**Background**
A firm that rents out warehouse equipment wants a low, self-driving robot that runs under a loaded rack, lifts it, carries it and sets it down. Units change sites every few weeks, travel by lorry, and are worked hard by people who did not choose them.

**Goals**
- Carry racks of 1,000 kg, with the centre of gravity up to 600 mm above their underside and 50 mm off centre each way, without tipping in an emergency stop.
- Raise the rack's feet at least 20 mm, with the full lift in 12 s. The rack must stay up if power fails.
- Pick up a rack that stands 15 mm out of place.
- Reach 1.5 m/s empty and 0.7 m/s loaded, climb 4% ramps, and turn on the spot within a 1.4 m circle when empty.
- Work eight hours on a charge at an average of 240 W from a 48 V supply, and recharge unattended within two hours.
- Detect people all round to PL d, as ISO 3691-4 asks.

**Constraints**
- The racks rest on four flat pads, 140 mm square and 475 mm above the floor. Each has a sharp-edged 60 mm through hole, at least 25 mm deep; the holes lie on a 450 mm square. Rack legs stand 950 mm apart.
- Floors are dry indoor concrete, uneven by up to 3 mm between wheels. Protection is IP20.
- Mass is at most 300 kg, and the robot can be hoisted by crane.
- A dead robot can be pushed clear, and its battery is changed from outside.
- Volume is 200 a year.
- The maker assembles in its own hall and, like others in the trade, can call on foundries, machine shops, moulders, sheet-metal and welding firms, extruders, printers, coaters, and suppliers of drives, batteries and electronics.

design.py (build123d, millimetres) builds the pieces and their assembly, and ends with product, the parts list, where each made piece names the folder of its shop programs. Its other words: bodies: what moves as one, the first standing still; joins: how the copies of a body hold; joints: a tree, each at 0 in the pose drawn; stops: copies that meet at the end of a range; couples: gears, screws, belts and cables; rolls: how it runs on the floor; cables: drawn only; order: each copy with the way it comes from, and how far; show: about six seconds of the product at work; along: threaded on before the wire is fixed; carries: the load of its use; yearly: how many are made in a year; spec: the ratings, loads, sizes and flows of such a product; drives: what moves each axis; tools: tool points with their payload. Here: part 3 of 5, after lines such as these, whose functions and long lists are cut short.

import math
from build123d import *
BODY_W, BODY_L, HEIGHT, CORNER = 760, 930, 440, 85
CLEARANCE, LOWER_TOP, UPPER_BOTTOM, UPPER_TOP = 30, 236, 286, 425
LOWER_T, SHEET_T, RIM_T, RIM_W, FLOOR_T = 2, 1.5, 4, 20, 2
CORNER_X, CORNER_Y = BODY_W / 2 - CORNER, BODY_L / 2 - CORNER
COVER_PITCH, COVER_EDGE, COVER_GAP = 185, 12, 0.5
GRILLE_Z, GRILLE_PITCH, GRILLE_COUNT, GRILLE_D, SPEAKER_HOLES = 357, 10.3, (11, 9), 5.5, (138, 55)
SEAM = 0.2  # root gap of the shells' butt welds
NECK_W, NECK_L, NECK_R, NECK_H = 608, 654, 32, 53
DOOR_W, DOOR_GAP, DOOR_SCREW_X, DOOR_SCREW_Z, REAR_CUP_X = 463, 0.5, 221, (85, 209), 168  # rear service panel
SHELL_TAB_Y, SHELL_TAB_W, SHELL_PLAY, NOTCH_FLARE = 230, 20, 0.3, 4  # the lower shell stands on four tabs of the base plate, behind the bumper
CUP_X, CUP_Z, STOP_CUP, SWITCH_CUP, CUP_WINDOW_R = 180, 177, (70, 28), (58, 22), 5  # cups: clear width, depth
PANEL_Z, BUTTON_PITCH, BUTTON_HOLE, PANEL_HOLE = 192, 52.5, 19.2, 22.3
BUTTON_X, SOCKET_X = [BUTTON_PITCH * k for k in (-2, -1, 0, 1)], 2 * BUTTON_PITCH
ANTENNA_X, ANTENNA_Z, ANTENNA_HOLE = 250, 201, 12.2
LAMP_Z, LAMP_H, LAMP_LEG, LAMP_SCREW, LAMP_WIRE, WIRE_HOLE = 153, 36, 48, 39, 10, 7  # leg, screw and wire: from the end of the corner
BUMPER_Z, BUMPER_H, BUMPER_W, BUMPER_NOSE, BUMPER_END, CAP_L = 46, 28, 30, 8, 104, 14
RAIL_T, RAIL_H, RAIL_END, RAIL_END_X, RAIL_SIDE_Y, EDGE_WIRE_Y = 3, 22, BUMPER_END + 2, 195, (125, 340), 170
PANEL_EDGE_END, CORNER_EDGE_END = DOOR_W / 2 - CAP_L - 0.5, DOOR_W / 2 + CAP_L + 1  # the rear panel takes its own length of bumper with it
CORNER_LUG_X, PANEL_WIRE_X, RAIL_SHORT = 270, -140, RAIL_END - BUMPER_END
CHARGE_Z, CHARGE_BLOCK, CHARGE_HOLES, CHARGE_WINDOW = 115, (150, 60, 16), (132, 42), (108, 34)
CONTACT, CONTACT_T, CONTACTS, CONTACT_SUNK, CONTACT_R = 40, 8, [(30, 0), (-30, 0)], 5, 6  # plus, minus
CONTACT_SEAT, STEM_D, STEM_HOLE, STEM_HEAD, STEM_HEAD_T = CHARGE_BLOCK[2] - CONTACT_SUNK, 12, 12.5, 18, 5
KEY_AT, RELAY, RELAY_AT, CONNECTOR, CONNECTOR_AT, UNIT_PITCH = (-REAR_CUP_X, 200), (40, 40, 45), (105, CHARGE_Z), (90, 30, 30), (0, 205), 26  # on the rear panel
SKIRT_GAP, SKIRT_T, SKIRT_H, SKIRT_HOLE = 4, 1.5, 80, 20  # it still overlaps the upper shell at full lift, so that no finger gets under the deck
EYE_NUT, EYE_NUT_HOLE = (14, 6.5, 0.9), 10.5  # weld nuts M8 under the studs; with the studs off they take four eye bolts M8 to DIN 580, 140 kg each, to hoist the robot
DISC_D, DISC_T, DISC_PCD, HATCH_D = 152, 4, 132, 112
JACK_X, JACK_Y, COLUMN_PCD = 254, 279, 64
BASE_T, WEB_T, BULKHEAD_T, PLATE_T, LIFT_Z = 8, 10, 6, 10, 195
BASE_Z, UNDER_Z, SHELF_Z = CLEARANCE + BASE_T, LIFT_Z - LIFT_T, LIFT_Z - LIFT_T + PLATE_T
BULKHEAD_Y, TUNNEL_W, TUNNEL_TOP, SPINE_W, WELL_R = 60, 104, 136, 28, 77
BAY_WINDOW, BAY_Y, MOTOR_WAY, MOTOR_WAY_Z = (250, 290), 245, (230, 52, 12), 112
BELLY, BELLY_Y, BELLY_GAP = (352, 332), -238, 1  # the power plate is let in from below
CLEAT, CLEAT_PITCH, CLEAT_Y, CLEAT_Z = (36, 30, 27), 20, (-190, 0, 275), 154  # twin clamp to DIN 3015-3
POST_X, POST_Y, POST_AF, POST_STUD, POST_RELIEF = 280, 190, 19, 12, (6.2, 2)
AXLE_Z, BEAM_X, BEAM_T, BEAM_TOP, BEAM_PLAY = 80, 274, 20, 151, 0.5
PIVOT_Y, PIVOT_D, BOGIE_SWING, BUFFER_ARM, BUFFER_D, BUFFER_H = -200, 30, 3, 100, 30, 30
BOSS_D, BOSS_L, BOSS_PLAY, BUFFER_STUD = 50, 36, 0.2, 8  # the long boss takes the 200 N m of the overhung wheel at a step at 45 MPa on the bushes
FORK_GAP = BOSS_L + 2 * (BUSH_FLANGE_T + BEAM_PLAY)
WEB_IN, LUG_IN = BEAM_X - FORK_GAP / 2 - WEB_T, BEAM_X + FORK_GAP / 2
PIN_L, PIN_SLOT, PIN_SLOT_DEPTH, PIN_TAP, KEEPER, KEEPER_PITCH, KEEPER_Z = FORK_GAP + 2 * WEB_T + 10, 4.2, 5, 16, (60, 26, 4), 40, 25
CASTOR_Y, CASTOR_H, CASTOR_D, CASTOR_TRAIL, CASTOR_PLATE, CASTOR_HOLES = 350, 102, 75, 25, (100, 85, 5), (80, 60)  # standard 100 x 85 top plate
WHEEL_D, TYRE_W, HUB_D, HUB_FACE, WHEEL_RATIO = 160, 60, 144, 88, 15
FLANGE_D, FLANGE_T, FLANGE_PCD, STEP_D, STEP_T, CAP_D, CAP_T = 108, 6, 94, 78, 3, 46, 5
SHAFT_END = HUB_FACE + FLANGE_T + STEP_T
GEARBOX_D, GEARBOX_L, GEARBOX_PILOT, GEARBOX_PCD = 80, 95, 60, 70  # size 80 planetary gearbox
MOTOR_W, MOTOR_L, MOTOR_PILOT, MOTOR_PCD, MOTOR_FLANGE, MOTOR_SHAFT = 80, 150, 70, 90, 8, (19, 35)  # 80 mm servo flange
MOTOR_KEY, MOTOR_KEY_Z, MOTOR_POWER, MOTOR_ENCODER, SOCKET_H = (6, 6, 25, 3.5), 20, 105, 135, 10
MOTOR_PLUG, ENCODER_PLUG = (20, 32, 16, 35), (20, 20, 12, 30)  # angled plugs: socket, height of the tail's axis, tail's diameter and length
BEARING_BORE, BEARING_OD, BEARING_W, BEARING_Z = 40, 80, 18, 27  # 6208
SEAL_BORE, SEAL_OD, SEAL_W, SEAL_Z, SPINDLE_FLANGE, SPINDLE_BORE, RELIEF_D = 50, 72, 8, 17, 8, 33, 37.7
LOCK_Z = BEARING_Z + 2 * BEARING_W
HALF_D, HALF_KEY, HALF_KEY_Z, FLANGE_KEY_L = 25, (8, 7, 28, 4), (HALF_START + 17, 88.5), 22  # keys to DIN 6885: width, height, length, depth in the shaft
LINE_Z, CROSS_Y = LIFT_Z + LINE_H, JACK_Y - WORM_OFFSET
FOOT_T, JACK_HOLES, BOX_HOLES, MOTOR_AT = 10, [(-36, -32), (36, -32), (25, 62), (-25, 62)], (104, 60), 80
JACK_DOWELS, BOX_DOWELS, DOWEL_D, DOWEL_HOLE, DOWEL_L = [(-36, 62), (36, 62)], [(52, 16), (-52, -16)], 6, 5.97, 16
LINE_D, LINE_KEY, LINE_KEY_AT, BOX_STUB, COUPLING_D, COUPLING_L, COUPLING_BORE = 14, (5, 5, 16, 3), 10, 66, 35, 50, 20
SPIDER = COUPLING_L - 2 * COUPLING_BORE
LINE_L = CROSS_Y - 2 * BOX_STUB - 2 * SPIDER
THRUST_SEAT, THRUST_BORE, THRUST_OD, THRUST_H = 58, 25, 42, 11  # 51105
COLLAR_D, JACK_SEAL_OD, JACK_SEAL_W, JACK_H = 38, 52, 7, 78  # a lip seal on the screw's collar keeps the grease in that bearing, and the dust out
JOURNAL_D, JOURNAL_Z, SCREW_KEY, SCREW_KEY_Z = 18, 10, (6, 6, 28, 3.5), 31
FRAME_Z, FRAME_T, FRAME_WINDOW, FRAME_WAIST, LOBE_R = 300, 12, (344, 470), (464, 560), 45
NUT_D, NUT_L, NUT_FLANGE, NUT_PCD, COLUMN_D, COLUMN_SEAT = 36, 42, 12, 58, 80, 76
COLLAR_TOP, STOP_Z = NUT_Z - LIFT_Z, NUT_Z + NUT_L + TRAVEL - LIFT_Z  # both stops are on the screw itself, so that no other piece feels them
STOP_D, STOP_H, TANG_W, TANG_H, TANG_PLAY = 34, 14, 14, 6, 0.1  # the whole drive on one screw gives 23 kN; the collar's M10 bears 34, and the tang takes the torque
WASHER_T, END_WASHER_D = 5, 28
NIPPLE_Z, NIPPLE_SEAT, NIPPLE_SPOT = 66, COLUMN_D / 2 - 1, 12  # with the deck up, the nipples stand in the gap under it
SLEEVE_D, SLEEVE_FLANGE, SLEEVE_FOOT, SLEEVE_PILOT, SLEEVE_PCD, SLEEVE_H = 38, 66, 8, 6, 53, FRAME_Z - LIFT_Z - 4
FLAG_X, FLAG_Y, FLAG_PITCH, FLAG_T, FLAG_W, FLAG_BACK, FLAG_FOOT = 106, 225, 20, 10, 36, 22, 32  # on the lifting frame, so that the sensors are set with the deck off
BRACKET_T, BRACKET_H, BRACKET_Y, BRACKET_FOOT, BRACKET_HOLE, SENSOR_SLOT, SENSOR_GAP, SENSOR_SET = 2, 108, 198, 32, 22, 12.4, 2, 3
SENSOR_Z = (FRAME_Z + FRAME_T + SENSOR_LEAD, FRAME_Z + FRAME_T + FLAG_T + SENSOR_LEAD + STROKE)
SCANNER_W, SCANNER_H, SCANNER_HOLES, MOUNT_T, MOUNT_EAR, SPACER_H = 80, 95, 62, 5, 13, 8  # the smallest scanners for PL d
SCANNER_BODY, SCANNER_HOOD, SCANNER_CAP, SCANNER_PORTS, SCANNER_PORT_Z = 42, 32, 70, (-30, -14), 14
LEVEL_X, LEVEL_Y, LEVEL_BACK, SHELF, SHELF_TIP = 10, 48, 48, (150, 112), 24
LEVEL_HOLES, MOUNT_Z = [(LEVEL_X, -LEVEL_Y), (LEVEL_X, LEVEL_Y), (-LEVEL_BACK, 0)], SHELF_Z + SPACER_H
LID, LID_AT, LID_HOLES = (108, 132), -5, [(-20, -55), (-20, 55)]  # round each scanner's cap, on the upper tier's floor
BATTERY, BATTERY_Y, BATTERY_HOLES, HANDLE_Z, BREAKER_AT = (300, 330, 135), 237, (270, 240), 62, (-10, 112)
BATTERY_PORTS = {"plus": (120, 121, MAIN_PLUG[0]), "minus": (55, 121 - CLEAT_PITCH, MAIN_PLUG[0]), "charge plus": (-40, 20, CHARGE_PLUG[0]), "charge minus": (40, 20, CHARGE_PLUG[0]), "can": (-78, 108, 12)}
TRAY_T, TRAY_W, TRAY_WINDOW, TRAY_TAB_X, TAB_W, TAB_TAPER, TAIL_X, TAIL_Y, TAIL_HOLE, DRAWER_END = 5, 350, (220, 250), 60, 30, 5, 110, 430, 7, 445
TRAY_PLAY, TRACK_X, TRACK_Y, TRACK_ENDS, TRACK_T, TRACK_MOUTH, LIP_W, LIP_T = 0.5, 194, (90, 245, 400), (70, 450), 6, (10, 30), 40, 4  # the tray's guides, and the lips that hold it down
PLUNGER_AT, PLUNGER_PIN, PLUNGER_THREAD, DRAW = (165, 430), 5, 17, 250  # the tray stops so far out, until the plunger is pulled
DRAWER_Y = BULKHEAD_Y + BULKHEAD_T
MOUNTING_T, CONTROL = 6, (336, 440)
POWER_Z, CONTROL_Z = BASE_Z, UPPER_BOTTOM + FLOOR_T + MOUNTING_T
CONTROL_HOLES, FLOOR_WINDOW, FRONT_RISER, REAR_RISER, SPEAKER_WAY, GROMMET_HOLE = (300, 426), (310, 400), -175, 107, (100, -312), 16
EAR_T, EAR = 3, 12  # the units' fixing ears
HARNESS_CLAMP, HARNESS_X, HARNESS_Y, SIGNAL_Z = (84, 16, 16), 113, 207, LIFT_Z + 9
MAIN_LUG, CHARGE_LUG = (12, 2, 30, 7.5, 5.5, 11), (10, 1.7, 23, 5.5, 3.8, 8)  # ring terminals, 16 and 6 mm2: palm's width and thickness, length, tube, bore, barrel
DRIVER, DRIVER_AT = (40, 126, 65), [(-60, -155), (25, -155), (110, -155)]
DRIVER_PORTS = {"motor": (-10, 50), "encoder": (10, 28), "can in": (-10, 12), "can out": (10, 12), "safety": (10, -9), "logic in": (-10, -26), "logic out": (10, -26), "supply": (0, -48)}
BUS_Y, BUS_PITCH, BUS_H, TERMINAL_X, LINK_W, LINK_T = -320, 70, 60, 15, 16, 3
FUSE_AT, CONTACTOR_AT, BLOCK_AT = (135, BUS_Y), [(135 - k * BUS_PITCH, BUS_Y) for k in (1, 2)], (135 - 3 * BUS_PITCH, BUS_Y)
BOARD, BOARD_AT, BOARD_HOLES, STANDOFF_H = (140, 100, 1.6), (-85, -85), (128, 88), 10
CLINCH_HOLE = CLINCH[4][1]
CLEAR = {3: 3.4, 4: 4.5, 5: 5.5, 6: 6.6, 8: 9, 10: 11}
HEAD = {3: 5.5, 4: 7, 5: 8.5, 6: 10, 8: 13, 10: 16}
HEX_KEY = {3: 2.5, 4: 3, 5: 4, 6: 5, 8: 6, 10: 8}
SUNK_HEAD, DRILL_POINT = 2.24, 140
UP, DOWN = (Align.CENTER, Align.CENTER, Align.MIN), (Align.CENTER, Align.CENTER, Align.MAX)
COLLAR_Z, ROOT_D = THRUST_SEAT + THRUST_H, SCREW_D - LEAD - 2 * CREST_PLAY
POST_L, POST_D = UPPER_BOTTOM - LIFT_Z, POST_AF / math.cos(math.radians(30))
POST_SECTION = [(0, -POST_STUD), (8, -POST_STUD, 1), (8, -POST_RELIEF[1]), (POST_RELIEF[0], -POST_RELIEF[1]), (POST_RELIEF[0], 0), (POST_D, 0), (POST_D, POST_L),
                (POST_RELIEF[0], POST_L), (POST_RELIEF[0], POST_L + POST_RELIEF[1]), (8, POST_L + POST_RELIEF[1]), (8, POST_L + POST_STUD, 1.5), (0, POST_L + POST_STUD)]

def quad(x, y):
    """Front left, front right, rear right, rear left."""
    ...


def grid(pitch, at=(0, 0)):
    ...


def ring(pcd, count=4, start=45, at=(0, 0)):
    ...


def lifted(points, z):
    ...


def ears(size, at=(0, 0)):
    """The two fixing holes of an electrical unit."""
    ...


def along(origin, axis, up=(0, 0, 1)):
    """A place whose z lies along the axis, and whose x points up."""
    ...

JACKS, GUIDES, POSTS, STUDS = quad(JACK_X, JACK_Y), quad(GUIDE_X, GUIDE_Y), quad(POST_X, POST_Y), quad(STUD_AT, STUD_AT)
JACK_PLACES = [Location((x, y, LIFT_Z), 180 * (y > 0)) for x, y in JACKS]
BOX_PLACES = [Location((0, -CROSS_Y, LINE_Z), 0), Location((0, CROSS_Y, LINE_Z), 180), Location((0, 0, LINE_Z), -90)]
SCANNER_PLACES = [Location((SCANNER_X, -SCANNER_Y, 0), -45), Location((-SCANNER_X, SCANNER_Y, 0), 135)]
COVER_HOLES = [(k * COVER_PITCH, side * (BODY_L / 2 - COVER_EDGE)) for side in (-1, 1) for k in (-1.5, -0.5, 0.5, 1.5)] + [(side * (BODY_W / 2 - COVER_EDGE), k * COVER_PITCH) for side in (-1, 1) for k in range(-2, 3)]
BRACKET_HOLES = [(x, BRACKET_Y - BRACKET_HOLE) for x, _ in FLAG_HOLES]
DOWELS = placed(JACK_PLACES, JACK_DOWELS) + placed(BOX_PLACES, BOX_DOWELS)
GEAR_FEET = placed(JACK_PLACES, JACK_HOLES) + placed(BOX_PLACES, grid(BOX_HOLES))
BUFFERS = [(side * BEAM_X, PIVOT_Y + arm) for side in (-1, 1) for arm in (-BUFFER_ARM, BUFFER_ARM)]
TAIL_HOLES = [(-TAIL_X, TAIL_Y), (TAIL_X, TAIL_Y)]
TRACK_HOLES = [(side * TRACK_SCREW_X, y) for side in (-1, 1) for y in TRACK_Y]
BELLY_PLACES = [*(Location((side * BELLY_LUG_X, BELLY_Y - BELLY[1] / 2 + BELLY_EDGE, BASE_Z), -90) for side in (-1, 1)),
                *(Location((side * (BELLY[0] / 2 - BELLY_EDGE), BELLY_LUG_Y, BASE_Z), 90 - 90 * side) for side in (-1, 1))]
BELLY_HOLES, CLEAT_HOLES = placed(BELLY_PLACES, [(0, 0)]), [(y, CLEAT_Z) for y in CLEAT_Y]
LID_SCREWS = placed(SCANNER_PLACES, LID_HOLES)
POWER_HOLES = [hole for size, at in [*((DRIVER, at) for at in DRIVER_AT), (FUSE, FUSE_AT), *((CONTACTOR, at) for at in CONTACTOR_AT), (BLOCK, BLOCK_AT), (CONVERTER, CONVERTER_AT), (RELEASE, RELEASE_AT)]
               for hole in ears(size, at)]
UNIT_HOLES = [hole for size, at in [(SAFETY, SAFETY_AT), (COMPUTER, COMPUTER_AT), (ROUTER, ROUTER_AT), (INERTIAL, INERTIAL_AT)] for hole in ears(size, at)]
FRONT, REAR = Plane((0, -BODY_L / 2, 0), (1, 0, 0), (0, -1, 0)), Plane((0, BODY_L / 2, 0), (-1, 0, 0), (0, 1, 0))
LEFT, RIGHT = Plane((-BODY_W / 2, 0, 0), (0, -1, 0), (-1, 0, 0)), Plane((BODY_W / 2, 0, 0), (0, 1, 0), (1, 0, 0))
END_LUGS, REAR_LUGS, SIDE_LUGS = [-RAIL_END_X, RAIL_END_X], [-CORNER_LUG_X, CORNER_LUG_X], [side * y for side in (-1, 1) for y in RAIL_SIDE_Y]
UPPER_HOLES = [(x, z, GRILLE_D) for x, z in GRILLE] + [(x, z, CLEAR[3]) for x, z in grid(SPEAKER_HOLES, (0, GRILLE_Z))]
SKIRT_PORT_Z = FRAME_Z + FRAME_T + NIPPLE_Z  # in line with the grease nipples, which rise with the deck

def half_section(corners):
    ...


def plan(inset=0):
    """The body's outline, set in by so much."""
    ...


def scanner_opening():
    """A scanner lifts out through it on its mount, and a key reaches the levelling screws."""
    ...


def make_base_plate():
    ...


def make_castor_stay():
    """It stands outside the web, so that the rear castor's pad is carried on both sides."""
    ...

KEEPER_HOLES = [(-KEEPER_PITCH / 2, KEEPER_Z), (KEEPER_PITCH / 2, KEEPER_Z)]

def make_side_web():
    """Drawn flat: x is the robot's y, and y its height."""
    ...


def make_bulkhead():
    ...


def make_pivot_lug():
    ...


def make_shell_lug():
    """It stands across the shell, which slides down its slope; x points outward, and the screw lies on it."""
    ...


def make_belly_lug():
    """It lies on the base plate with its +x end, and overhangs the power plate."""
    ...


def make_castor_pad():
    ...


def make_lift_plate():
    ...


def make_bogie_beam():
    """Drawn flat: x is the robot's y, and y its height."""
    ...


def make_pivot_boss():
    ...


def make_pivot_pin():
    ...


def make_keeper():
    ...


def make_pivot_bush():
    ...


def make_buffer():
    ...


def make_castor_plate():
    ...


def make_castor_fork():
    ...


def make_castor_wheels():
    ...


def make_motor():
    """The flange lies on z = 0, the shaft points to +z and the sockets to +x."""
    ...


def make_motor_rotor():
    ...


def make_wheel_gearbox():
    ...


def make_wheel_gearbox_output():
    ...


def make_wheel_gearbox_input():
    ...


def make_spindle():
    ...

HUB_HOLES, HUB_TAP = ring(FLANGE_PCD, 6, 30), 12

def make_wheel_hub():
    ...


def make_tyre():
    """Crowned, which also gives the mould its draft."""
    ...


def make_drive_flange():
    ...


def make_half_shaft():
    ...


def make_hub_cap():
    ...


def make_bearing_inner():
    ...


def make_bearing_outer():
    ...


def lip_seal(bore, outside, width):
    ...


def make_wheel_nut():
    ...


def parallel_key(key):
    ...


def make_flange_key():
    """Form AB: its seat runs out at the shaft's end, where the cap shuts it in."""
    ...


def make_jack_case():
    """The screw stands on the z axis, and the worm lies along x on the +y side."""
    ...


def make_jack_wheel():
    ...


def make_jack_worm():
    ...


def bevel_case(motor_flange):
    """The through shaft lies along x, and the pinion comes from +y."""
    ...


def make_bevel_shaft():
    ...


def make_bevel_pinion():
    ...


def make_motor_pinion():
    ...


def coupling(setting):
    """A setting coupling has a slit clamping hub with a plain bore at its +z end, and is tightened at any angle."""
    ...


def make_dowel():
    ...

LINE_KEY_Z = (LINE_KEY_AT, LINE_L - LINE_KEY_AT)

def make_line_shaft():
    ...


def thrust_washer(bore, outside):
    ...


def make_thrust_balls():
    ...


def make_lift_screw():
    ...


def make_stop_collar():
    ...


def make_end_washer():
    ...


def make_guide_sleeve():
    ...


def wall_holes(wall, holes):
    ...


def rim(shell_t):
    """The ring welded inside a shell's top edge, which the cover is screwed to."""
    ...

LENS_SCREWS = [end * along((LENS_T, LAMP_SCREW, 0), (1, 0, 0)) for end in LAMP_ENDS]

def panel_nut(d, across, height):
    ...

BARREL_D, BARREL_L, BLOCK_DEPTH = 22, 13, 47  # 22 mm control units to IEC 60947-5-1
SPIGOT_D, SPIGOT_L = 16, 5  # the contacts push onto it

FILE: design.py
def make_stop_contacts():
    with BuildPart() as contacts:
        with Locations((0, 0, -BARREL_L)):
            Box(29.5, 29.5, 6, align=DOWN)
            with GridLocations(10, 0, 2, 1), Locations((0, 0, -6)):
                Box(9.7, 38, BLOCK_DEPTH - BARREL_L - 6, align=DOWN)
            Hole(SPIGOT_D / 2, SPIGOT_L + 0.5)
    return contacts.part


def make_isolator_knob():
    with BuildPart() as knob:
        revolve(half_section([(0, -1), (20, -1), (20, 6), (18, 6), (18, 9.2), (38, 9.2), (36, 14, 1), (0, 14)]), Axis.Z)
        with BuildSketch(Plane.XY.offset(14)):
            SlotOverall(33, 11, rotation=90)
        extrude(amount=11, taper=6)
    return knob.part


def make_key_lock():
    with BuildPart() as lock:
        revolve(half_section([(0, -1), (20, -1), (20, 6), (18, 6), (18, 10, 1), (0, 10)]), Axis.Z)
        with Locations((0, 0, 10)):
            Box(2, 8, 9, align=DOWN, mode=Mode.SUBTRACT)  # for the key, which comes out at "run"
    return lock.part


ISOLATOR_POLE = 12


def make_isolator_contacts():
    with BuildPart() as contacts:
        with BuildSketch(Plane.XY.offset(-BARREL_L)):
            RectangleRounded(46, 40, 5)
        extrude(amount=BARREL_L + 8 - BLOCK_DEPTH)
        with Locations((-ISOLATOR_POLE, 0, -BLOCK_DEPTH), (ISOLATOR_POLE, 0, -BLOCK_DEPTH)):
            Cylinder(6, 8, align=UP)
        with Locations((0, 0, -BARREL_L)):
            Hole(SPIGOT_D / 2, SPIGOT_L + 0.5)
    return contacts.part


BUTTON_DEPTH, SOCKET_DEPTH, RJ45, ANTENNA_DEPTH, SENSOR_L = 34, 28, (12, 11), 16, 50


def make_button_body():
    with BuildPart() as body:
        revolve(half_section([(0, -BUTTON_DEPTH), (17, -BUTTON_DEPTH), (17, -16), (19, -16), (19, 0), (23, 0), (23, 2.5, 0.8), (17, 2.5), (17, 2), (13.2, 2), (13.2, -1), (15.2, -1), (15.2, -3), (0, -3)]), Axis.Z)
    return body.part


def make_button_cap():
    with BuildPart() as cap:
        revolve(half_section([(0, -3), (15, -3), (15, -1), (13, -1), (13, 3, 0.4), (0, 3)]), Axis.Z)
    return cap.part


def make_service_socket():
    with BuildPart() as socket:
        revolve(half_section([(0, -SOCKET_DEPTH), (19, -SOCKET_DEPTH), (19, -BARREL_L), (BARREL_D, -BARREL_L), (BARREL_D, 0), (29, 0), (29, 2), (0, 2)]), Axis.Z)
        Box(*RJ45, 28, mode=Mode.SUBTRACT)
    return socket.part


def make_socket_cap():
    with BuildPart() as cap:
        with BuildSketch(Plane.XY.offset(2)):
            Circle(16)
            with Locations((0, 1.5)):
                SlotOverall(38, 11, rotation=90)  # pull tab above, hinge below
        extrude(amount=4, taper=10)
        with Locations((0, 0, 2)):
            Box(*RJ45, 7, align=DOWN)
    return cap.part


def make_antenna():
    with BuildPart() as antenna:
        revolve(half_section([(0, -ANTENNA_DEPTH), (12, -ANTENNA_DEPTH), (12, 0), (48, 0), (47, 12, 1.5), (30, 17), (0, 17)]), Axis.Z)
    return antenna.part


# Upper tier

def make_upper_shell():
    with BuildPart() as shell:
        with BuildSketch(Plane.XY.offset(UPPER_BOTTOM)) as outline:
            add(plan())
            add(plan(SHEET_T), mode=Mode.SUBTRACT)
            with Locations((0, BODY_L / 2)):
                Rectangle(SEAM, 20, mode=Mode.SUBTRACT)
        extrude(outline.sketch, amount=UPPER_TOP - UPPER_BOTTOM)
        extrude(wall_holes(FRONT, UPPER_HOLES), amount=SHEET_T, dir=-FRONT.z_dir, mode=Mode.SUBTRACT)
    return shell.part


def make_upper_rim():
    return rim(SHEET_T)


def make_upper_floor():
    with BuildPart() as floor:
        with BuildSketch() as outline:
            add(plan(SHEET_T))
            RectangleRounded(*FLOOR_WINDOW, 10, mode=Mode.SUBTRACT)
            add([place * scanner_opening() for place in SCANNER_PLACES], mode=Mode.SUBTRACT)
        extrude(outline.sketch, amount=FLOOR_T)
        for d, points in ((COLUMN_D + 6, JACKS), (SLEEVE_D + 4, GUIDES), (CLEAR[8], POSTS), (CLINCH_HOLE, grid(CONTROL_HOLES) + LID_SCREWS), (GROMMET_HOLE, [SPEAKER_WAY])):
            with Locations(*points):
                Hole(d / 2)
    return floor.part


def make_scanner_lid():
    with BuildPart() as lid:
        with BuildSketch():
            with Locations((LID_AT, 0)):
                RectangleRounded(*LID, 14)
            Circle(SCANNER_CAP / 2 + 2, mode=Mode.SUBTRACT)
        extrude(amount=SHEET_T)
        with Locations(*LID_HOLES):
            Hole(CLEAR[4] / 2)
    return lid.part


def make_neck_half():
    with BuildPart() as neck:
        with BuildSketch():
            RectangleRounded(NECK_W, NECK_L, NECK_R)
            RectangleRounded(NECK_W - 2 * SHEET_T, NECK_L - 2 * SHEET_T, NECK_R - SHEET_T, mode=Mode.SUBTRACT)
            with Locations((0, -SEAM / 2)):
                Rectangle(2 * NECK_W, NECK_L, align=(Align.CENTER, Align.MIN), mode=Mode.SUBTRACT)
        extrude(amount=NECK_H)
    return neck.part


def make_top_cover():
    with BuildPart() as cover:
        with BuildSketch() as outline:
            add(plan(SHEET_T + COVER_GAP))
            with Locations(*quad(JACK_X + NIPPLE_SEAT, JACK_Y)):
                RectangleRounded(26, NIPPLE_SPOT, 2, mode=Mode.SUBTRACT)  # for the grease nipples
        extrude(outline.sketch, amount=SHEET_T)
        for d, points in ((COLUMN_D + 4, JACKS), (EYE_NUT[0] + 10, STUDS), (HATCH_D, [(0, 0)]), (CLEAR[4], COVER_HOLES)):
            with Locations(*points):
                Hole(d / 2)
    return cover.part


def make_tier_post():
    """Screwed into the lift plate; its upper stud finds the upper tier's floor."""
    with BuildPart() as post:
        with BuildSketch(Plane.XY.offset(-POST_STUD)):
            RegularPolygon(POST_AF / 2, 6, major_radius=False)
        extrude(amount=POST_L + 2 * POST_STUD)
        revolve(half_section([(d + (d == POST_D), *rest) for d, *rest in POST_SECTION]), Axis.Z, mode=Mode.INTERSECT)
    return post.part


def make_post_nut():
    with BuildPart() as nut:
        with Locations((0, 0, 8)):
            add(panel_nut(8, 13, 8))
        revolve(half_section([(8, 0), (17.9, 0), (17.9, 1.2), (12, 2.8), (8, 2.8)]), Axis.Z)
    return nut.part


def make_grommet():
    with BuildPart() as grommet:
        with Locations((0, 0, 1), (0, 0, -FLOOR_T - 1)):
            Cylinder(21 / 2, 2)
        fillet(grommet.edges(), 0.8)
        Cylinder(GROMMET_HOLE / 2, FLOOR_T, align=DOWN)
        Hole(12 / 2)
        fillet(grommet.edges().filter_by(GeomType.CIRCLE).filter_by(lambda edge: math.isclose(edge.radius, 12 / 2)), 0.4)
    return grommet.part


SPEAKER = (118, 98, 42)


def make_speaker():
    with BuildPart() as speaker:
        Box(*SPEAKER, align=DOWN)
        fillet(speaker.edges().filter_by(Axis.Z), 6)
        with BuildSketch():
            RectangleRounded(SPEAKER_HOLES[0] + 12, SPEAKER_HOLES[1] + 14, 5)
        extrude(amount=-6)
        revolve(half_section([(0, -14), (16, -15), (26, -19), (78, -4), (84, -2), (90, -4), (90, 0), (0, 0)]), Axis.Z, mode=Mode.SUBTRACT)  # the cone
        with Locations(*grid(SPEAKER_HOLES)):
            Hole(3 / 2)
        with Locations((0, 0, -SPEAKER[2])):
            Cylinder(5, SOCKET_H, align=DOWN)
    return speaker.part


# Scanners and sensors

def make_scanner():
    with BuildPart() as scanner:
        Box(SCANNER_W, SCANNER_W, SCANNER_BODY, align=UP)
        fillet(scanner.edges().filter_by(Axis.Z), 5)
        revolve(half_section([(0, SCANNER_BODY), (SCANNER_CAP - 12, SCANNER_BODY), (SCANNER_CAP, SCANNER_BODY + SCANNER_HOOD), (SCANNER_CAP, SCANNER_H, 2), (0, SCANNER_H)]), Axis.Z)  # window and cap
        with Locations(*[along((-SCANNER_W / 2, y, SCANNER_PORT_Z), (-1, 0, 0)) for y in SCANNER_PORTS]):
            Cylinder(6, SOCKET_H, align=UP)
        with Locations(*grid((SCANNER_HOLES, SCANNER_HOLES))):
            Cylinder(4 / 2, 8, align=UP, mode=Mode.SUBTRACT)
    return scanner.part


def make_scanner_mount():
    with BuildPart() as mount:
        with BuildSketch():
            RectangleRounded(SCANNER_W, SCANNER_W, 5)
            with Locations((LEVEL_X, 0)):
                SlotCenterToCenter(2 * LEVEL_Y, MOUNT_EAR, rotation=90)
            with Locations((-LEVEL_BACK / 2, 0)):
                SlotCenterToCenter(LEVEL_BACK, MOUNT_EAR)
        extrude(amount=MOUNT_T)
        for d, points in ((CLEAR[5], LEVEL_HOLES), (CLEAR[4], grid((SCANNER_HOLES, SCANNER_HOLES)))):
            with Locations(*points):
                Hole(d / 2)
    return mount.part


def make_levelling_spacer():
    """Drawn as fitted: 10 high when free, it is squeezed by a fifth, give or take 1 mm of setting."""
    with BuildPart() as spacer:
        Cylinder(12 / 2, SPACER_H, align=UP)
        Hole(CLEAR[5] / 2)
    return spacer.part


def make_height_sensor():
    with BuildPart() as sensor:
        revolve(half_section([(0, -SENSOR_L), (10, -SENSOR_L), (10, -42), (12, -42), (12, 0, 0.5), (0, 0)]), Axis.Z)
    return sensor.part


# Battery and electrics

def make_battery():
    back = (Align.CENTER, Align.MIN, Align.CENTER)
    with BuildPart() as battery:
        Box(*BATTERY, align=UP)
        fillet(battery.edges().filter_by(Axis.Y), 5)
        for x, z, d in BATTERY_PORTS.values():
            with Locations(along((x, BATTERY[1] / 2, z), (0, 1, 0))):
                Cylinder(d / 2, SOCKET_H, align=UP)
        with Locations((0, BATTERY[1] / 2, HANDLE_Z)):
            Box(110, 34, 12, align=back)  # handle
            Box(90, 25, 12, align=back, mode=Mode.SUBTRACT)
        with Locations((BREAKER_AT[0], BATTERY[1] / 2, BREAKER_AT[1])):
            Box(42, 4, 20, align=back)  # the main breaker and its lever
            Box(8, 16, 12, align=back)
        with Locations(*grid(BATTERY_HOLES)):
            Cylinder(6 / 2, 13, align=UP, mode=Mode.SUBTRACT)
    return battery.part


def angled_plug(socket, axis, tail, length):
    """It sits on a socket that stands on z = 0, and its cable leaves along +x."""
    with BuildPart() as plug:
        revolve(half_section([(socket, 1, 0.5), (socket + 6, 1), (socket + 6, axis + tail / 2 + 3, 2), (0, axis + tail / 2 + 3), (0, SOCKET_H), (socket, SOCKET_H)]), Axis.Z)
        with Locations(along((0, 0, axis), (1, 0, 0))):
            Cylinder(tail / 2, length, align=UP)
    return plug.part


TAB_L, TRAY_NOSE = BULKHEAD_T + 10, 10


def make_battery_tray():
    """A sled with tapered tabs and nose; the plunger's pin runs in its slot."""
    with BuildPart() as tray:
        with BuildSketch():
            half = [(TRAY_TAB_X - TAB_W / 2, DRAWER_Y), (TRAY_TAB_X - TAB_W / 2, DRAWER_Y - BULKHEAD_T), (TRAY_TAB_X - TAB_W / 2 + TAB_TAPER, DRAWER_Y - TAB_L),
                    (TRAY_TAB_X + TAB_W / 2 - TAB_TAPER, DRAWER_Y - TAB_L), (TRAY_TAB_X + TAB_W / 2, DRAWER_Y - BULKHEAD_T), (TRAY_TAB_X + TAB_W / 2, DRAWER_Y),
                    (TRAY_W / 2 - TRAY_NOSE / 2, DRAWER_Y), (TRAY_W / 2, DRAWER_Y + TRAY_NOSE), (TRAY_W / 2, DRAWER_END)]
            Polygon(*half, *[(-x, y) for x, y in half[::-1]], align=None)
            with Locations((0, BATTERY_Y)):
                RectangleRounded(*TRAY_WINDOW, 20, mode=Mode.SUBTRACT)
            with Locations((PLUNGER_AT[0], PLUNGER_AT[1] - DRAW / 2)):
                SlotCenterToCenter(DRAW, PLUNGER_PIN + 2 * TRAY_PLAY + 1, rotation=90, mode=Mode.SUBTRACT)
        extrude(amount=TRAY_T)
        with Locations(*TAIL_HOLES):
            Hole(TAIL_HOLE / 2)
        with Locations(*[Location((x, y, 0), (180, 0, 0)) for x, y in grid(BATTERY_HOLES, (0, BATTERY_Y))]):
            CounterSinkHole(CLEAR[6] / 2, SUNK_HEAD * 6 / 2, counter_sink_angle=90)
    return tray.part


def make_tray_guide():
    """Drawn on the right, with its flared mouth at the rear; turned over, it serves the left."""
    inner, (front, rear) = TRAY_W / 2 + TRAY_PLAY, TRACK_ENDS
    with BuildPart() as guide:
        with BuildSketch():
            Polygon((inner, front), (TRACK_X, front), (TRACK_X, rear), (inner + TRACK_MOUTH[0], rear), (inner, rear - TRACK_MOUTH[1]), align=None)
        extrude(amount=TRACK_T)
        with Locations(*TRACK_HOLES[len(TRACK_Y):]):
            Hole(CLEAR[5] / 2)
    return guide.part


def make_tray_lip():
    inner, (front, rear) = TRACK_X - LIP_W, TRACK_ENDS
    with BuildPart() as lip:
        with BuildSketch():
            Polygon((inner, front), (TRACK_X, front), (TRACK_X, rear), (inner + TRACK_MOUTH[0], rear), (inner, rear - TRACK_MOUTH[0]), align=None)
        extrude(amount=LIP_T)
        for d, points in ((CLEAR[5], TRACK_HOLES[len(TRACK_Y):]), (10, [PLUNGER_AT])):
            with Locations(*points):
                Hole(d / 2)
    return lip.part


def make_plunger_body():
    with BuildPart() as body:
        with Locations((0, 0, 6)):
            add(panel_nut(PLUNGER_PIN, 13, 6))
        revolve(half_section([(0, -PLUNGER_THREAD), (10, -PLUNGER_THREAD, 0.6), (10, 0), (0, 0)]), Axis.Z)
        Hole(PLUNGER_PIN / 2 + 0.03)
    return body.part


def make_plunger_pin():
    with BuildPart() as pin:
        revolve(half_section([(0, -PLUNGER_THREAD - 5), (PLUNGER_PIN, -PLUNGER_THREAD - 5, 0.4), (PLUNGER_PIN, 6.3), (13, 6.3), (14, 14), (21, 18), (21, 22), (12, 26.3), (0, 26.3)]), Axis.Z)
    return pin.part


def make_power_plate():
    with BuildPart() as plate:
        with BuildSketch():
            with Locations((0, BELLY_Y)):
                RectangleRounded(BELLY[0] - 2 * BELLY_GAP, BELLY[1] - 2 * BELLY_GAP, 8)
        extrude(amount=MOUNTING_T)
        with Locations(*POWER_HOLES):
            Hole(4 / 2)
        with Locations(*[Location((x, y, 0), (180, 0, 0)) for x, y in BELLY_HOLES]):
            CounterSinkHole(CLEAR[6] / 2, SUNK_HEAD * 6 / 2, counter_sink_angle=90)
    return plate.part


def make_control_plate():
    with BuildPart() as plate:
        with BuildSketch():
            RectangleRounded(*CONTROL, 20)
            with Locations((0, FRONT_RISER)):
                RectangleRounded(306, 36, 6, mode=Mode.SUBTRACT)  # cable ways
            with Locations((-102, REAR_RISER), (102, REAR_RISER)):
                RectangleRounded(100, 30, 6, mode=Mode.SUBTRACT)
        extrude(amount=MOUNTING_T)
        for d, points in ((CLEAR[4], grid(CONTROL_HOLES)), (4, UNIT_HOLES + BRACKET_HOLES), (3, grid(BOARD_HOLES, BOARD_AT))):
            with Locations(*points):
                Hole(d / 2)
    return plate.part


def unit(size, ports, corner=3, fins=0, terminals=False):
    """An electrical unit that stands on two ears, with its keyed sockets on top."""
    with BuildPart() as case:
        with BuildSketch():
            RectangleRounded(*size[:2], corner)
        extrude(amount=size[2])
        with BuildSketch():
            RectangleRounded(24, size[1] + 2 * EAR, 4)
            with Locations(*ears(size)):
                Circle(CLEAR[4] / 2, mode=Mode.SUBTRACT)
        extrude(amount=EAR_T)
        if fins:
            with GridLocations(size[0], (size[1] - 20) / (fins - 1), 2, fins):
                Box(8, 4, 2 * size[2] - 16, mode=Mode.SUBTRACT)
        with Locations(*lifted(ports.values(), size[2])):
            Cylinder(5.5, SOCKET_H, align=UP)
            Box(3, 12.5, SOCKET_H, align=UP)
        if terminals:
            with Locations((-TERMINAL_X, 0, BUS_H), (TERMINAL_X, 0, BUS_H)):
                Cylinder(7, BUS_H - size[2], align=DOWN)
                Cylinder(6 / 2, 14, align=DOWN, mode=Mode.SUBTRACT)
    return case.part


# The sockets of the rear panel's units: where each stands on its case, and the way that it points
RELAY_PORTS = {"in": ((-RELAY[0] / 2, 0, LOWER_T - STEM_HEAD_T - CHARGE_LUG[3] / 2), (-1, 0, 0)), "out": ((0, -RELAY[1] / 2, -35), (0, -1, 0)), "coil": ((0, RELAY[1] / 2, -23), (0, 1, 0))}
CONNECTOR_PORTS = {**{name: ((side * CONNECTOR[0] / 2, y, -23), (side, 0, 0)) for name, side, y in (("relay", 1, -7), ("stop", 1, 7), ("edge", -1, -7), ("key", -1, 7))},
                   **{name: ((x, -1, -CONNECTOR[2]), (0, 0, -1)) for name, x in (("release", 20), ("safety", -20))}}
PANEL_UNIT_TAP = 6


def panel_unit(size, ports):
    """It hangs behind the panel, on two screws from outside."""
    with BuildPart() as case:
        Box(*size, align=DOWN)
        fillet(case.edges().filter_by(Axis.Z), 2)
        with Locations(*[Location(Plane(origin, z_dir=way)) for origin, way in ports.values()]):
            Cylinder(5, SOCKET_H, align=UP)
        with GridLocations(UNIT_PITCH, 0, 2, 1):
            Hole(4 / 2, PANEL_UNIT_TAP)
    return case.part


LINK_PITCH = BUS_PITCH - 2 * TERMINAL_X


def make_bus_link():
    with BuildPart() as link:
        with BuildSketch():
            SlotCenterToCenter(LINK_PITCH, LINK_W)
        extrude(amount=LINK_T)
        with GridLocations(LINK_PITCH, 0, 2, 1):
            Hole(CLEAR[6] / 2)
    return link.part


def ring_terminal(width, t, length, tube, bore, barrel):
    """The palm lies on z = 0, and the wire leaves along +x."""
    end = length - width / 2
    with BuildPart() as lug:
        with BuildSketch():
            Circle(width / 2)
            Rectangle(end - barrel + 1, width, align=(Align.MIN, Align.CENTER))
            Circle(6.4 / 2, mode=Mode.SUBTRACT)
        extrude(amount=t)
        with Locations(along((end, 0, tube / 2 + 0.1), (1, 0, 0))):
            Cylinder(tube / 2, barrel, align=DOWN)
            Cylinder(bore / 2, barrel - 2, align=DOWN, mode=Mode.SUBTRACT)
    return lug.part


def make_cleat():
    """Both halves and the cover plate; the cables run along y."""
    with BuildPart() as cleat:
        Box(*CLEAT, align=UP)
        fillet(cleat.edges().filter_by(Axis.Y), 2)
        Hole(CLEAR[6] / 2)
        with Locations(*[along((side * CLEAT_PITCH / 2, 0, CLEAT[2] / 2), (0, 1, 0)) for side in (-1, 1)]):
            Cylinder(8 / 2, CLEAT[1], mode=Mode.SUBTRACT)
    return cleat.part


def make_harness_clamp():
    with BuildPart() as clamp:
        Box(*HARNESS_CLAMP, align=UP)
        fillet(clamp.edges().filter_by(Axis.Y).group_by(Axis.Z)[-1], 3)
        with Locations((0, 0, SIGNAL_Z - LIFT_Z)):
            Box(HARNESS_CLAMP[0] - 8, HARNESS_CLAMP[1], 6, mode=Mode.SUBTRACT)  # between its foam linings
    return clamp.part


def make_edge_trim():
    """A rubber U round the window that the motor cables move in."""
    wall, lap = 1.5, 4
    with BuildPart() as trim:
        for grown, z, height in ((lap, -wall, wall), (0, 0, BULKHEAD_T), (lap, BULKHEAD_T, wall)):
            with BuildSketch(Plane.XY.offset(z)):
                RectangleRounded(MOTOR_WAY[0] + 2 * grown, MOTOR_WAY[1] + 2 * grown, MOTOR_WAY[2] + grown)
                RectangleRounded(MOTOR_WAY[0] - 2 * wall, MOTOR_WAY[1] - 2 * wall, MOTOR_WAY[2] - wall, mode=Mode.SUBTRACT)
            extrude(amount=height)
    return trim.part


def make_body_board():
    with BuildPart() as board:
        Box(*BOARD, align=UP)
        with Locations(*grid(BOARD_HOLES)):
            Hole(3.2 / 2)
    return board.part


def make_standoff():
    with BuildPart() as standoff:
        with BuildSketch():
            RegularPolygon(5.5 / 2, 6, major_radius=False)
        extrude(amount=STANDOFF_H)
        Cylinder(3 / 2, MOUNTING_T - 0.5, align=DOWN)
        with Locations((0, 0, STANDOFF_H)):
            Cylinder(3 / 2, 6.5, align=DOWN, mode=Mode.SUBTRACT)
    return standoff.part


# Screws; the origin is under the head, or on top of a countersunk one

def socket_screw(d, length, head, key, depth):
    with BuildPart() as screw:
        revolve(half_section([(0, -length), (d, -length, 0.4), *head]), Axis.Z)
        with BuildSketch(Plane.XY.offset(head[-1][1])):
            RegularPolygon(key / 2, 6, major_radius=False)
        extrude(amount=-depth, mode=Mode.SUBTRACT)
    return screw.part


def cap_screw(d, length):
    return socket_screw(d, length, [(d, 0), (HEAD[d], 0), (HEAD[d], d, 0.1 * d), (0, d)], HEX_KEY[d], 0.55 * d)


def button_screw(d, length):
    return socket_screw(d, length, [(d, 0), (1.9 * d, 0), (1.9 * d, 0.08 * d), (1.55 * d, 0.35 * d), (0.9 * d, 0.55 * d), (0, 0.55 * d)], 0.62 * d, 0.35 * d)


def sunk_screw(d, length):
    return socket_screw(d, length, [(d, (1 - SUNK_HEAD) * d / 2), (SUNK_HEAD * d, 0), (0, 0)], 0.62 * d, 0.44 * d)


SCREW_KINDS = {"ISO4762": cap_screw, "ISO7380": button_screw, "ISO10642": sunk_screw}
SCREWS = {
    "Castor screw": ("ISO4762", 8, 16), "Keeper screw": ("ISO4762", 6, 12), "Motor screw": ("ISO4762", 6, 20), "Spindle screw": ("ISO4762", 6, 40),
    "Hub screw": ("ISO10642", 5, 16), "Axle screw": ("ISO10642", 5, 16), "Washer screw": ("ISO10642", 6, 16), "Foot screw": ("ISO4762", 8, 20),
    "Sleeve screw": ("ISO4762", 6, 16), "Guide screw": ("ISO4762", 10, 25), "Column screw": ("ISO4762", 8, 100), "Deck screw": ("ISO10642", 8, 25),
    "Stud screw": ("ISO4762", 8, 25), "Disc screw": ("ISO10642", 4, 8), "Flag screw": ("ISO4762", 4, 20), "Cover screw": ("ISO7380", 4, 6),
    "Panel screw": ("ISO7380", 4, 6), "Lamp screw": ("ISO7380", 4, 6), "Rail screw": ("ISO7380", 5, 16), "Stop screw": ("ISO4762", 10, 30),
    "Speaker screw": ("ISO7380", 3, 8), "Scanner screw": ("ISO4762", 4, 10), "Levelling screw": ("ISO4762", 5, 25), "Battery screw": ("ISO10642", 6, 16),
    "Tray screw": ("ISO4762", 6, 12), "Unit screw": ("ISO4762", 4, 8), "Terminal screw": ("ISO4762", 6, 12), "Plate screw": ("ISO4762", 4, 10),
    "Board screw": ("ISO4762", 3, 6), "Block screw": ("ISO4762", 4, 16), "Contact screw": ("ISO4762", 6, 25), "Belly screw": ("ISO10642", 6, 12),
    "Cleat screw": ("ISO4762", 6, 35), "Lid screw": ("ISO7380", 4, 6), "Track screw": ("ISO4762", 5, 16), "Blanking screw": ("ISO10642", 4, 8)}
# Screws that turn, shake, hang over the floor or clamp plastic or rubber have a polyamide patch to DIN 267-28
LOCKED = [f"{name} screw" for name in ("Castor", "Keeper", "Motor", "Spindle", "Hub", "Axle", "Washer", "Stop", "Battery", "Blanking", "Foot", "Guide", "Levelling", "Belly", "Lamp", "Block", "Cleat")]


def screws(name, places):
    kind, d, length = SCREWS[name]
    return copies(SCREW_KINDS[kind](d, length), places)


def copies(piece, places):
    return [place * piece for place in places]


def at(points, z, within=(Location(),), flipped=False):
    """Places at the points of a plan, at a height, in each of the frames given."""
    return [frame * Location((x, y, z), (180 * flipped, 0, 0)) for frame in within for x, y in points]


def keys(d, key, shafts, heights, piece=None):
    """Parallel keys in their seats."""
    return copies(piece or parallel_key(key), [shaft * along((d / 2 - key[3], 0, z), (1, 0, 0)) for shaft in shafts for z in heights])


def upright(x):
    """The place of a plate that is drawn flat and stands along the robot, its lower x face at x."""
    return Location(Plane((x, 0, 0), (0, 1, 0), (1, 0, 0)))


# Places of the moving parts; left comes before right, and sets of four go round from the front left by the front right
ORIGIN, SIDES = [(0, 0)], (-1, 1)
AXLES = [along((side * (BEAM_X + BEAM_T / 2), 0, AXLE_Z), (side, 0, 0)) for side in SIDES]
PIVOTS = [along((side * BEAM_X, PIVOT_Y, AXLE_Z), (side, 0, 0)) for side in SIDES]
CASTORS = quad(BEAM_X, CASTOR_Y)
MOTORS = at(ORIGIN, -BEAM_T - GEARBOX_L, AXLES) + [along((MOTOR_AT, 0, LINE_Z), (-1, 0, 0), (0, -1, 0))]

WORMS = [along((x, math.copysign(CROSS_Y, y), LINE_Z), (-x, 0, 0)) for x, y in JACKS]
LINES = [along((0, math.copysign(CROSS_Y, y), LINE_Z), (x, 0, 0)) for x, y in JACKS] + [along((0, 0, LINE_Z), (0, side, 0)) for side in SIDES]
LINE_SHAFTS = at(ORIGIN, BOX_STUB + SPIDER, LINES)
LAMPS = [Location((x, y, LAMP_Z), turn) for (x, y), turn in zip(quad(CORNER_X, CORNER_Y), (-135, -45, 45, 135))]
WALL_F, WALL_R = [Location(FRONT)], [Location(REAR)]
RAIL_POINTS = [Location(wall) * Pos(x, BUMPER_Z) for wall, xs in ((FRONT, END_LUGS), (REAR, REAR_LUGS), (LEFT, SIDE_LUGS), (RIGHT, SIDE_LUGS)) for x in xs]
PANEL_POINTS = at([(x, BUMPER_Z) for x in END_LUGS], 0, WALL_R)
REAR_CORNERS = [Rot(0, 0, 180), Location((0, 0, 2 * BUMPER_Z), (180, 0, 0))]  # right, left
EDGE_ENDS = [*((x, y, (0, -y, 0), (x, 0, 0)) for x, y in quad(BODY_W / 2, BUMPER_END)),
             *((side * x, BODY_L / 2, (side * way, 0, 0), (0, 1, 0)) for x, way in ((CORNER_EDGE_END, -1), (PANEL_EDGE_END, 1)) for side in (1, -1))]
STOPS = at([(-CUP_X, CUP_Z)], -STOP_CUP[1], WALL_F) + at([(REAR_CUP_X, CUP_Z)], -STOP_CUP[1], WALL_R)
ISOLATOR = at([(CUP_X, CUP_Z)], -SWITCH_CUP[1], WALL_F)
BUTTONS, SOCKET = at([(x, PANEL_Z) for x in BUTTON_X], 0, WALL_F), at([(SOCKET_X, PANEL_Z)], 0, WALL_F)
ANTENNAS = at([(side * ANTENNA_X, ANTENNA_Z) for side in SIDES], 0, WALL_F)
CHARGER, KEY_SWITCH = at([(0, CHARGE_Z)], 0, WALL_R), at([KEY_AT], 0, WALL_R)
RELAY_PLACE, CONNECTOR_PLACE = at([RELAY_AT, CONNECTOR_AT], -LOWER_T, WALL_R)
COLUMNS = [Location((x, y, FRAME_Z + FRAME_T), 180 * (x < 0)) for x, y in JACKS]  # nipples outward
SKIRT_PLUGS = [along((math.copysign(BODY_W / 2 + SKIRT_GAP + SKIRT_T, x), y, SKIRT_PORT_Z), (x, 0, 0)) for x, y in JACKS]
BATTERY_BACK, BATTERY_Z = BATTERY_Y + BATTERY[1] / 2, BASE_Z + TRAY_T
BATTERY_PLUGS = [along((x, BATTERY_BACK, BATTERY_Z + z), (0, 1, 0), (x, 0, 0)) for x, z, _ in list(BATTERY_PORTS.values())[:4]]
PLUNGER = Location((*PLUNGER_AT, BASE_Z + TRACK_T + PLUNGER_THREAD))


def motor_plugs(port, depth):
    """On the wheel motors, each turned toward its driver."""
    seats = [(motor * Pos(MOTOR_W / 2, 0, -depth)).position for motor in MOTORS[:2]]
    return [along(seat, (0, 0, 1), Vector(*driver, seat.Z) + Vector(DRIVER_PORTS[port]) - seat) for seat, driver in zip(seats, DRIVER_AT)]


MOTOR_PLUGS, ENCODER_PLUGS = motor_plugs("motor", MOTOR_POWER), motor_plugs("encoder", MOTOR_ENCODER)
SENSOR_Y = FLAG_Y - SENSOR_GAP
SENSORS = [along((side * FLAG_X, SENSOR_Y, z), (0, 1, 0)) for side, z in zip(SIDES, SENSOR_Z)]
HALF_TURNS = [Rot(0, 0, 0), Rot(0, 0, 180)]
TERMINALS = [(x + side * TERMINAL_X, y) for x, y in (FUSE_AT, *CONTACTOR_AT, BLOCK_AT) for side in (1, -1)]
BOARD_Z = CONTROL_Z + STANDOFF_H
BULKHEADS = [Location((0, y, BASE_Z), (90, 0, 0)) for y in (-BULKHEAD_Y, DRAWER_Y)]
CLEATS = [along((WEB_IN, y, z), (-1, 0, 0)) for y, z in CLEAT_HOLES]
LAMP_SCREWS = [lamp * screw for lamp in LAMPS for screw in LENS_SCREWS]
LAMP_LEADS = [along((x, y, LAMP_Z), (0, y, 0)) for x, y in quad(CORNER_X - LAMP_WIRE, BODY_L / 2)]
EDGE_LEADS = at([(EDGE_WIRE_Y, BUMPER_Z)], 0, [Location(LEFT), Location(RIGHT)]) + at([(-EDGE_WIRE_Y, BUMPER_Z)], 0, [Location(LEFT)]) + at([(PANEL_WIRE_X, BUMPER_Z)], 0, WALL_R)
MAIN_LUGS = [Location((*TERMINALS[k], POWER_Z + BUS_H), turn) for k, turn in ((0, 90), (-1, 180))]  # plus, minus
CHARGE_LUGS = [place * Rot(0, 0, turn) for place, turn in zip(at(CONTACTS, -STEM_HEAD_T, CHARGER, True), (0, 180))]  # plus, minus

if __name__ == "__main__":
    assembly = Compound(children=[
        Location((0, 0, CLEARANCE)) * make_base_plate(),  # Base plate-1
        *copies(make_side_web(), [upright(-WEB_IN - WEB_T), upright(WEB_IN)]),  # Side web
        *copies(make_castor_stay(), [upright(-LUG_IN - BASE_T), upright(LUG_IN)]),  # Castor stay
        *copies(make_bulkhead(), BULKHEADS),  # Bulkhead
        *copies(make_belly_lug(), BELLY_PLACES),  # Belly lug
        *copies(make_pivot_lug(), at([(PIVOT_Y, AXLE_Z)], 0, [upright(-LUG_IN - WEB_T), upright(LUG_IN)])),  # Pivot lug
        *copies(make_shell_lug(), [place * Location((0, 0, -LOWER_T - SHELL_PLAY), (0, -90, 0)) for place in RAIL_POINTS]),  # Shell lug
        *copies(make_castor_pad(), at(CASTORS, CASTOR_H)),  # Castor pad
        Location((0, 0, UNDER_Z)) * make_lift_plate(),  # Lift plate-1
        *copies(make_buffer(), at(BUFFERS, UNDER_Z)),  # Buffer
        BULKHEADS[0] * Pos(0, MOTOR_WAY_Z) * make_edge_trim(),  # Edge trim-1
        *copies(make_cleat(), CLEATS),  # Cleat
        *screws("Cleat screw", at(ORIGIN, CLEAT[2], CLEATS)),  # Cleat screw
        *copies(make_harness_clamp(), at(quad(HARNESS_X, HARNESS_Y), LIFT_Z)),  # Harness clamp
        *copies(make_castor_plate(), at(CASTORS, CASTOR_H)),  # Castor plate
        *copies(make_castor_fork(), at(CASTORS, CASTOR_H)),  # Castor fork
        *copies(make_castor_wheels(), [along((x, y + CASTOR_TRAIL, CASTOR_D / 2), (1, 0, 0)) for x, y in CASTORS]),  # Castor wheels
        *screws("Castor screw", at(grid(CASTOR_HOLES), -CASTOR_PLATE[2], at(CASTORS, CASTOR_H), True)),  # Castor screw
        *copies(make_bogie_beam(), [upright(side * BEAM_X - BEAM_T / 2) for side in SIDES]),  # Bogie beam
        *copies(make_pivot_boss(), PIVOTS),  # Pivot boss
        *copies(make_pivot_bush(), at(ORIGIN, BOSS_L / 2, PIVOTS) + at(ORIGIN, -BOSS_L / 2, PIVOTS, True)),  # Pivot bush
        *copies(make_pivot_pin(), at(ORIGIN, FORK_GAP / 2 + WEB_T, PIVOTS, True)),  # Pivot pin
        *copies(make_keeper(), at([(PIVOT_Y, AXLE_Z)], 0, [upright(-WEB_IN), upright(WEB_IN - KEEPER[2])])),  # Keeper
        *screws("Keeper screw", at([(z, y) for y, z in KEEPER_HOLES], WEB_IN - KEEPER[2] - BEAM_X, PIVOTS, True)),  # Keeper screw
        *copies(make_wheel_gearbox(), at(ORIGIN, -BEAM_T, AXLES)),  # Wheel gearbox
        *copies(make_wheel_gearbox_output(), at(ORIGIN, -BEAM_T, AXLES)),  # Wheel gearbox output
        *copies(make_wheel_gearbox_input(), at(ORIGIN, -BEAM_T, AXLES)),  # Wheel gearbox input
        *copies(make_motor(), MOTORS[:2]),  # Wheel motor
        *copies(make_motor_rotor(), MOTORS[:2]),  # Wheel motor rotor
        *copies(angled_plug(*MOTOR_PLUG), MOTOR_PLUGS),  # Motor plug
        *copies(angled_plug(*ENCODER_PLUG), ENCODER_PLUGS),  # Encoder plug
        *screws("Motor screw", at(ring(MOTOR_PCD), -MOTOR_FLANGE, MOTORS, True)),  # Motor screw
        *copies(make_spindle(), AXLES),  # Spindle
        *screws("Spindle screw", at(ring(GEARBOX_PCD), SPINDLE_FLANGE, AXLES)),  # Spindle screw
        *copies(make_wheel_hub(), AXLES),  # Wheel hub
        *copies(make_tyre(), AXLES),  # Tyre
        *copies(lip_seal(SEAL_BORE, SEAL_OD, SEAL_W), at(ORIGIN, SEAL_Z, AXLES)),  # Wheel seal
        *copies(make_bearing_inner(), at(ORIGIN, BEARING_Z, AXLES) + at(ORIGIN, BEARING_Z + BEARING_W, AXLES)),  # Bearing inner ring
        *copies(make_bearing_outer(), at(ORIGIN, BEARING_Z, AXLES) + at(ORIGIN, BEARING_Z + BEARING_W, AXLES)),  # Bearing outer ring
        *copies(make_wheel_nut(), at(ORIGIN, LOCK_Z, AXLES)),  # Wheel nut
        *copies(make_half_shaft(), AXLES),  # Half shaft
        *keys(HALF_D, HALF_KEY, AXLES, HALF_KEY_Z[:1]),  # Axle key
        *keys(HALF_D, HALF_KEY, AXLES, HALF_KEY_Z[1:], make_flange_key()),  # Flange key
        *copies(make_drive_flange(), AXLES),  # Drive flange
        *screws("Hub screw", at(HUB_HOLES, HUB_FACE + FLANGE_T, AXLES)),  # Hub screw
        *copies(make_hub_cap(), at(ORIGIN, SHAFT_END, AXLES)),  # Hub cap
        *screws("Axle screw", at(ORIGIN, SHAFT_END + CAP_T, AXLES)),  # Axle screw
        *copies(make_jack_case(), JACK_PLACES[::2]),  # Jack case
        *copies(make_jack_wheel(), JACK_PLACES[::2]),  # Jack wheel
        *copies(make_jack_worm(), WORMS[::2]),  # Jack worm
        *copies(make_jack_case(), JACK_PLACES[1::2]),  # Jack case B
        *copies(make_jack_wheel(), JACK_PLACES[1::2]),  # Jack wheel B
        *copies(make_jack_worm(), WORMS[1::2]),  # Jack worm B
        *copies(thrust_washer(THRUST_BORE + 1, THRUST_OD), at(ORIGIN, THRUST_SEAT, JACK_PLACES)),  # Thrust housing washer
        *copies(make_thrust_balls(), at(ORIGIN, THRUST_SEAT + THRUST_H / 2, JACK_PLACES)),  # Thrust balls
        *copies(thrust_washer(THRUST_BORE, THRUST_OD - 0.2), at(ORIGIN, COLLAR_Z, JACK_PLACES, True)),  # Thrust shaft washer
        *copies(make_lift_screw(), JACK_PLACES),  # Lift screw
        *copies(lip_seal(COLLAR_D, JACK_SEAL_OD, JACK_SEAL_W), at(ORIGIN, JACK_H, JACK_PLACES, True)),  # Jack seal
        *keys(JOURNAL_D, SCREW_KEY, JACK_PLACES, [SCREW_KEY_Z]),  # Jack key
        *copies(make_end_washer(), at(ORIGIN, JOURNAL_Z, JACK_PLACES, True)),  # End washer
        *screws("Washer screw", at(ORIGIN, JOURNAL_Z - WASHER_T, JACK_PLACES, True)),  # Washer screw
        *copies(make_stop_collar(), at(ORIGIN, STOP_Z, JACK_PLACES)),  # Stop collar
        *screws("Stop screw", at(ORIGIN, STOP_Z + STOP_H, JACK_PLACES)),  # Stop screw
        BOX_PLACES[0] * bevel_case(False),  # Bevel case-1
        along((0, -CROSS_Y, LINE_Z), (1, 0, 0)) * make_bevel_shaft(),  # Bevel shaft-1
        along((0, -CROSS_Y, LINE_Z), (0, 1, 0)) * make_bevel_pinion(),  # Bevel pinion-1
        BOX_PLACES[1] * bevel_case(False),  # Bevel case B-1
        along((0, CROSS_Y, LINE_Z), (1, 0, 0)) * make_bevel_shaft(),  # Bevel shaft B-1
        along((0, CROSS_Y, LINE_Z), (0, -1, 0)) * make_bevel_pinion(),  # Bevel pinion B-1
        BOX_PLACES[2] * bevel_case(True),  # Centre case-1
        LINES[5] * make_bevel_shaft(),  # Centre shaft-1
        along((0, 0, LINE_Z), (1, 0, 0), (0, -1, 0)) * make_motor_pinion(),  # Centre pinion-1
        MOTORS[2] * make_motor(),  # Lift motor-1
        MOTORS[2] * make_motor_rotor(),  # Lift motor rotor-1
        *copies(make_line_shaft(), LINE_SHAFTS),  # Line shaft
        *keys(LINE_D, LINE_KEY, LINE_SHAFTS, LINE_KEY_Z),  # Line key
        *copies(coupling(False), at(ORIGIN, -SPIDER / 2, LINE_SHAFTS) + at(ORIGIN, LINE_L + SPIDER / 2, LINE_SHAFTS[4:])),  # Coupling
        *copies(coupling(True), at(ORIGIN, LINE_L + SPIDER / 2, LINE_SHAFTS[:4])),  # Setting coupling
        *copies(make_dowel(), at(DOWELS, LIFT_Z - DOWEL_L / 2)),  # Dowel
        *screws("Foot screw", at(GEAR_FEET, LIFT_Z + FOOT_T)),  # Foot screw
        *copies(make_guide_sleeve(), at(GUIDES, LIFT_Z)),  # Guide sleeve
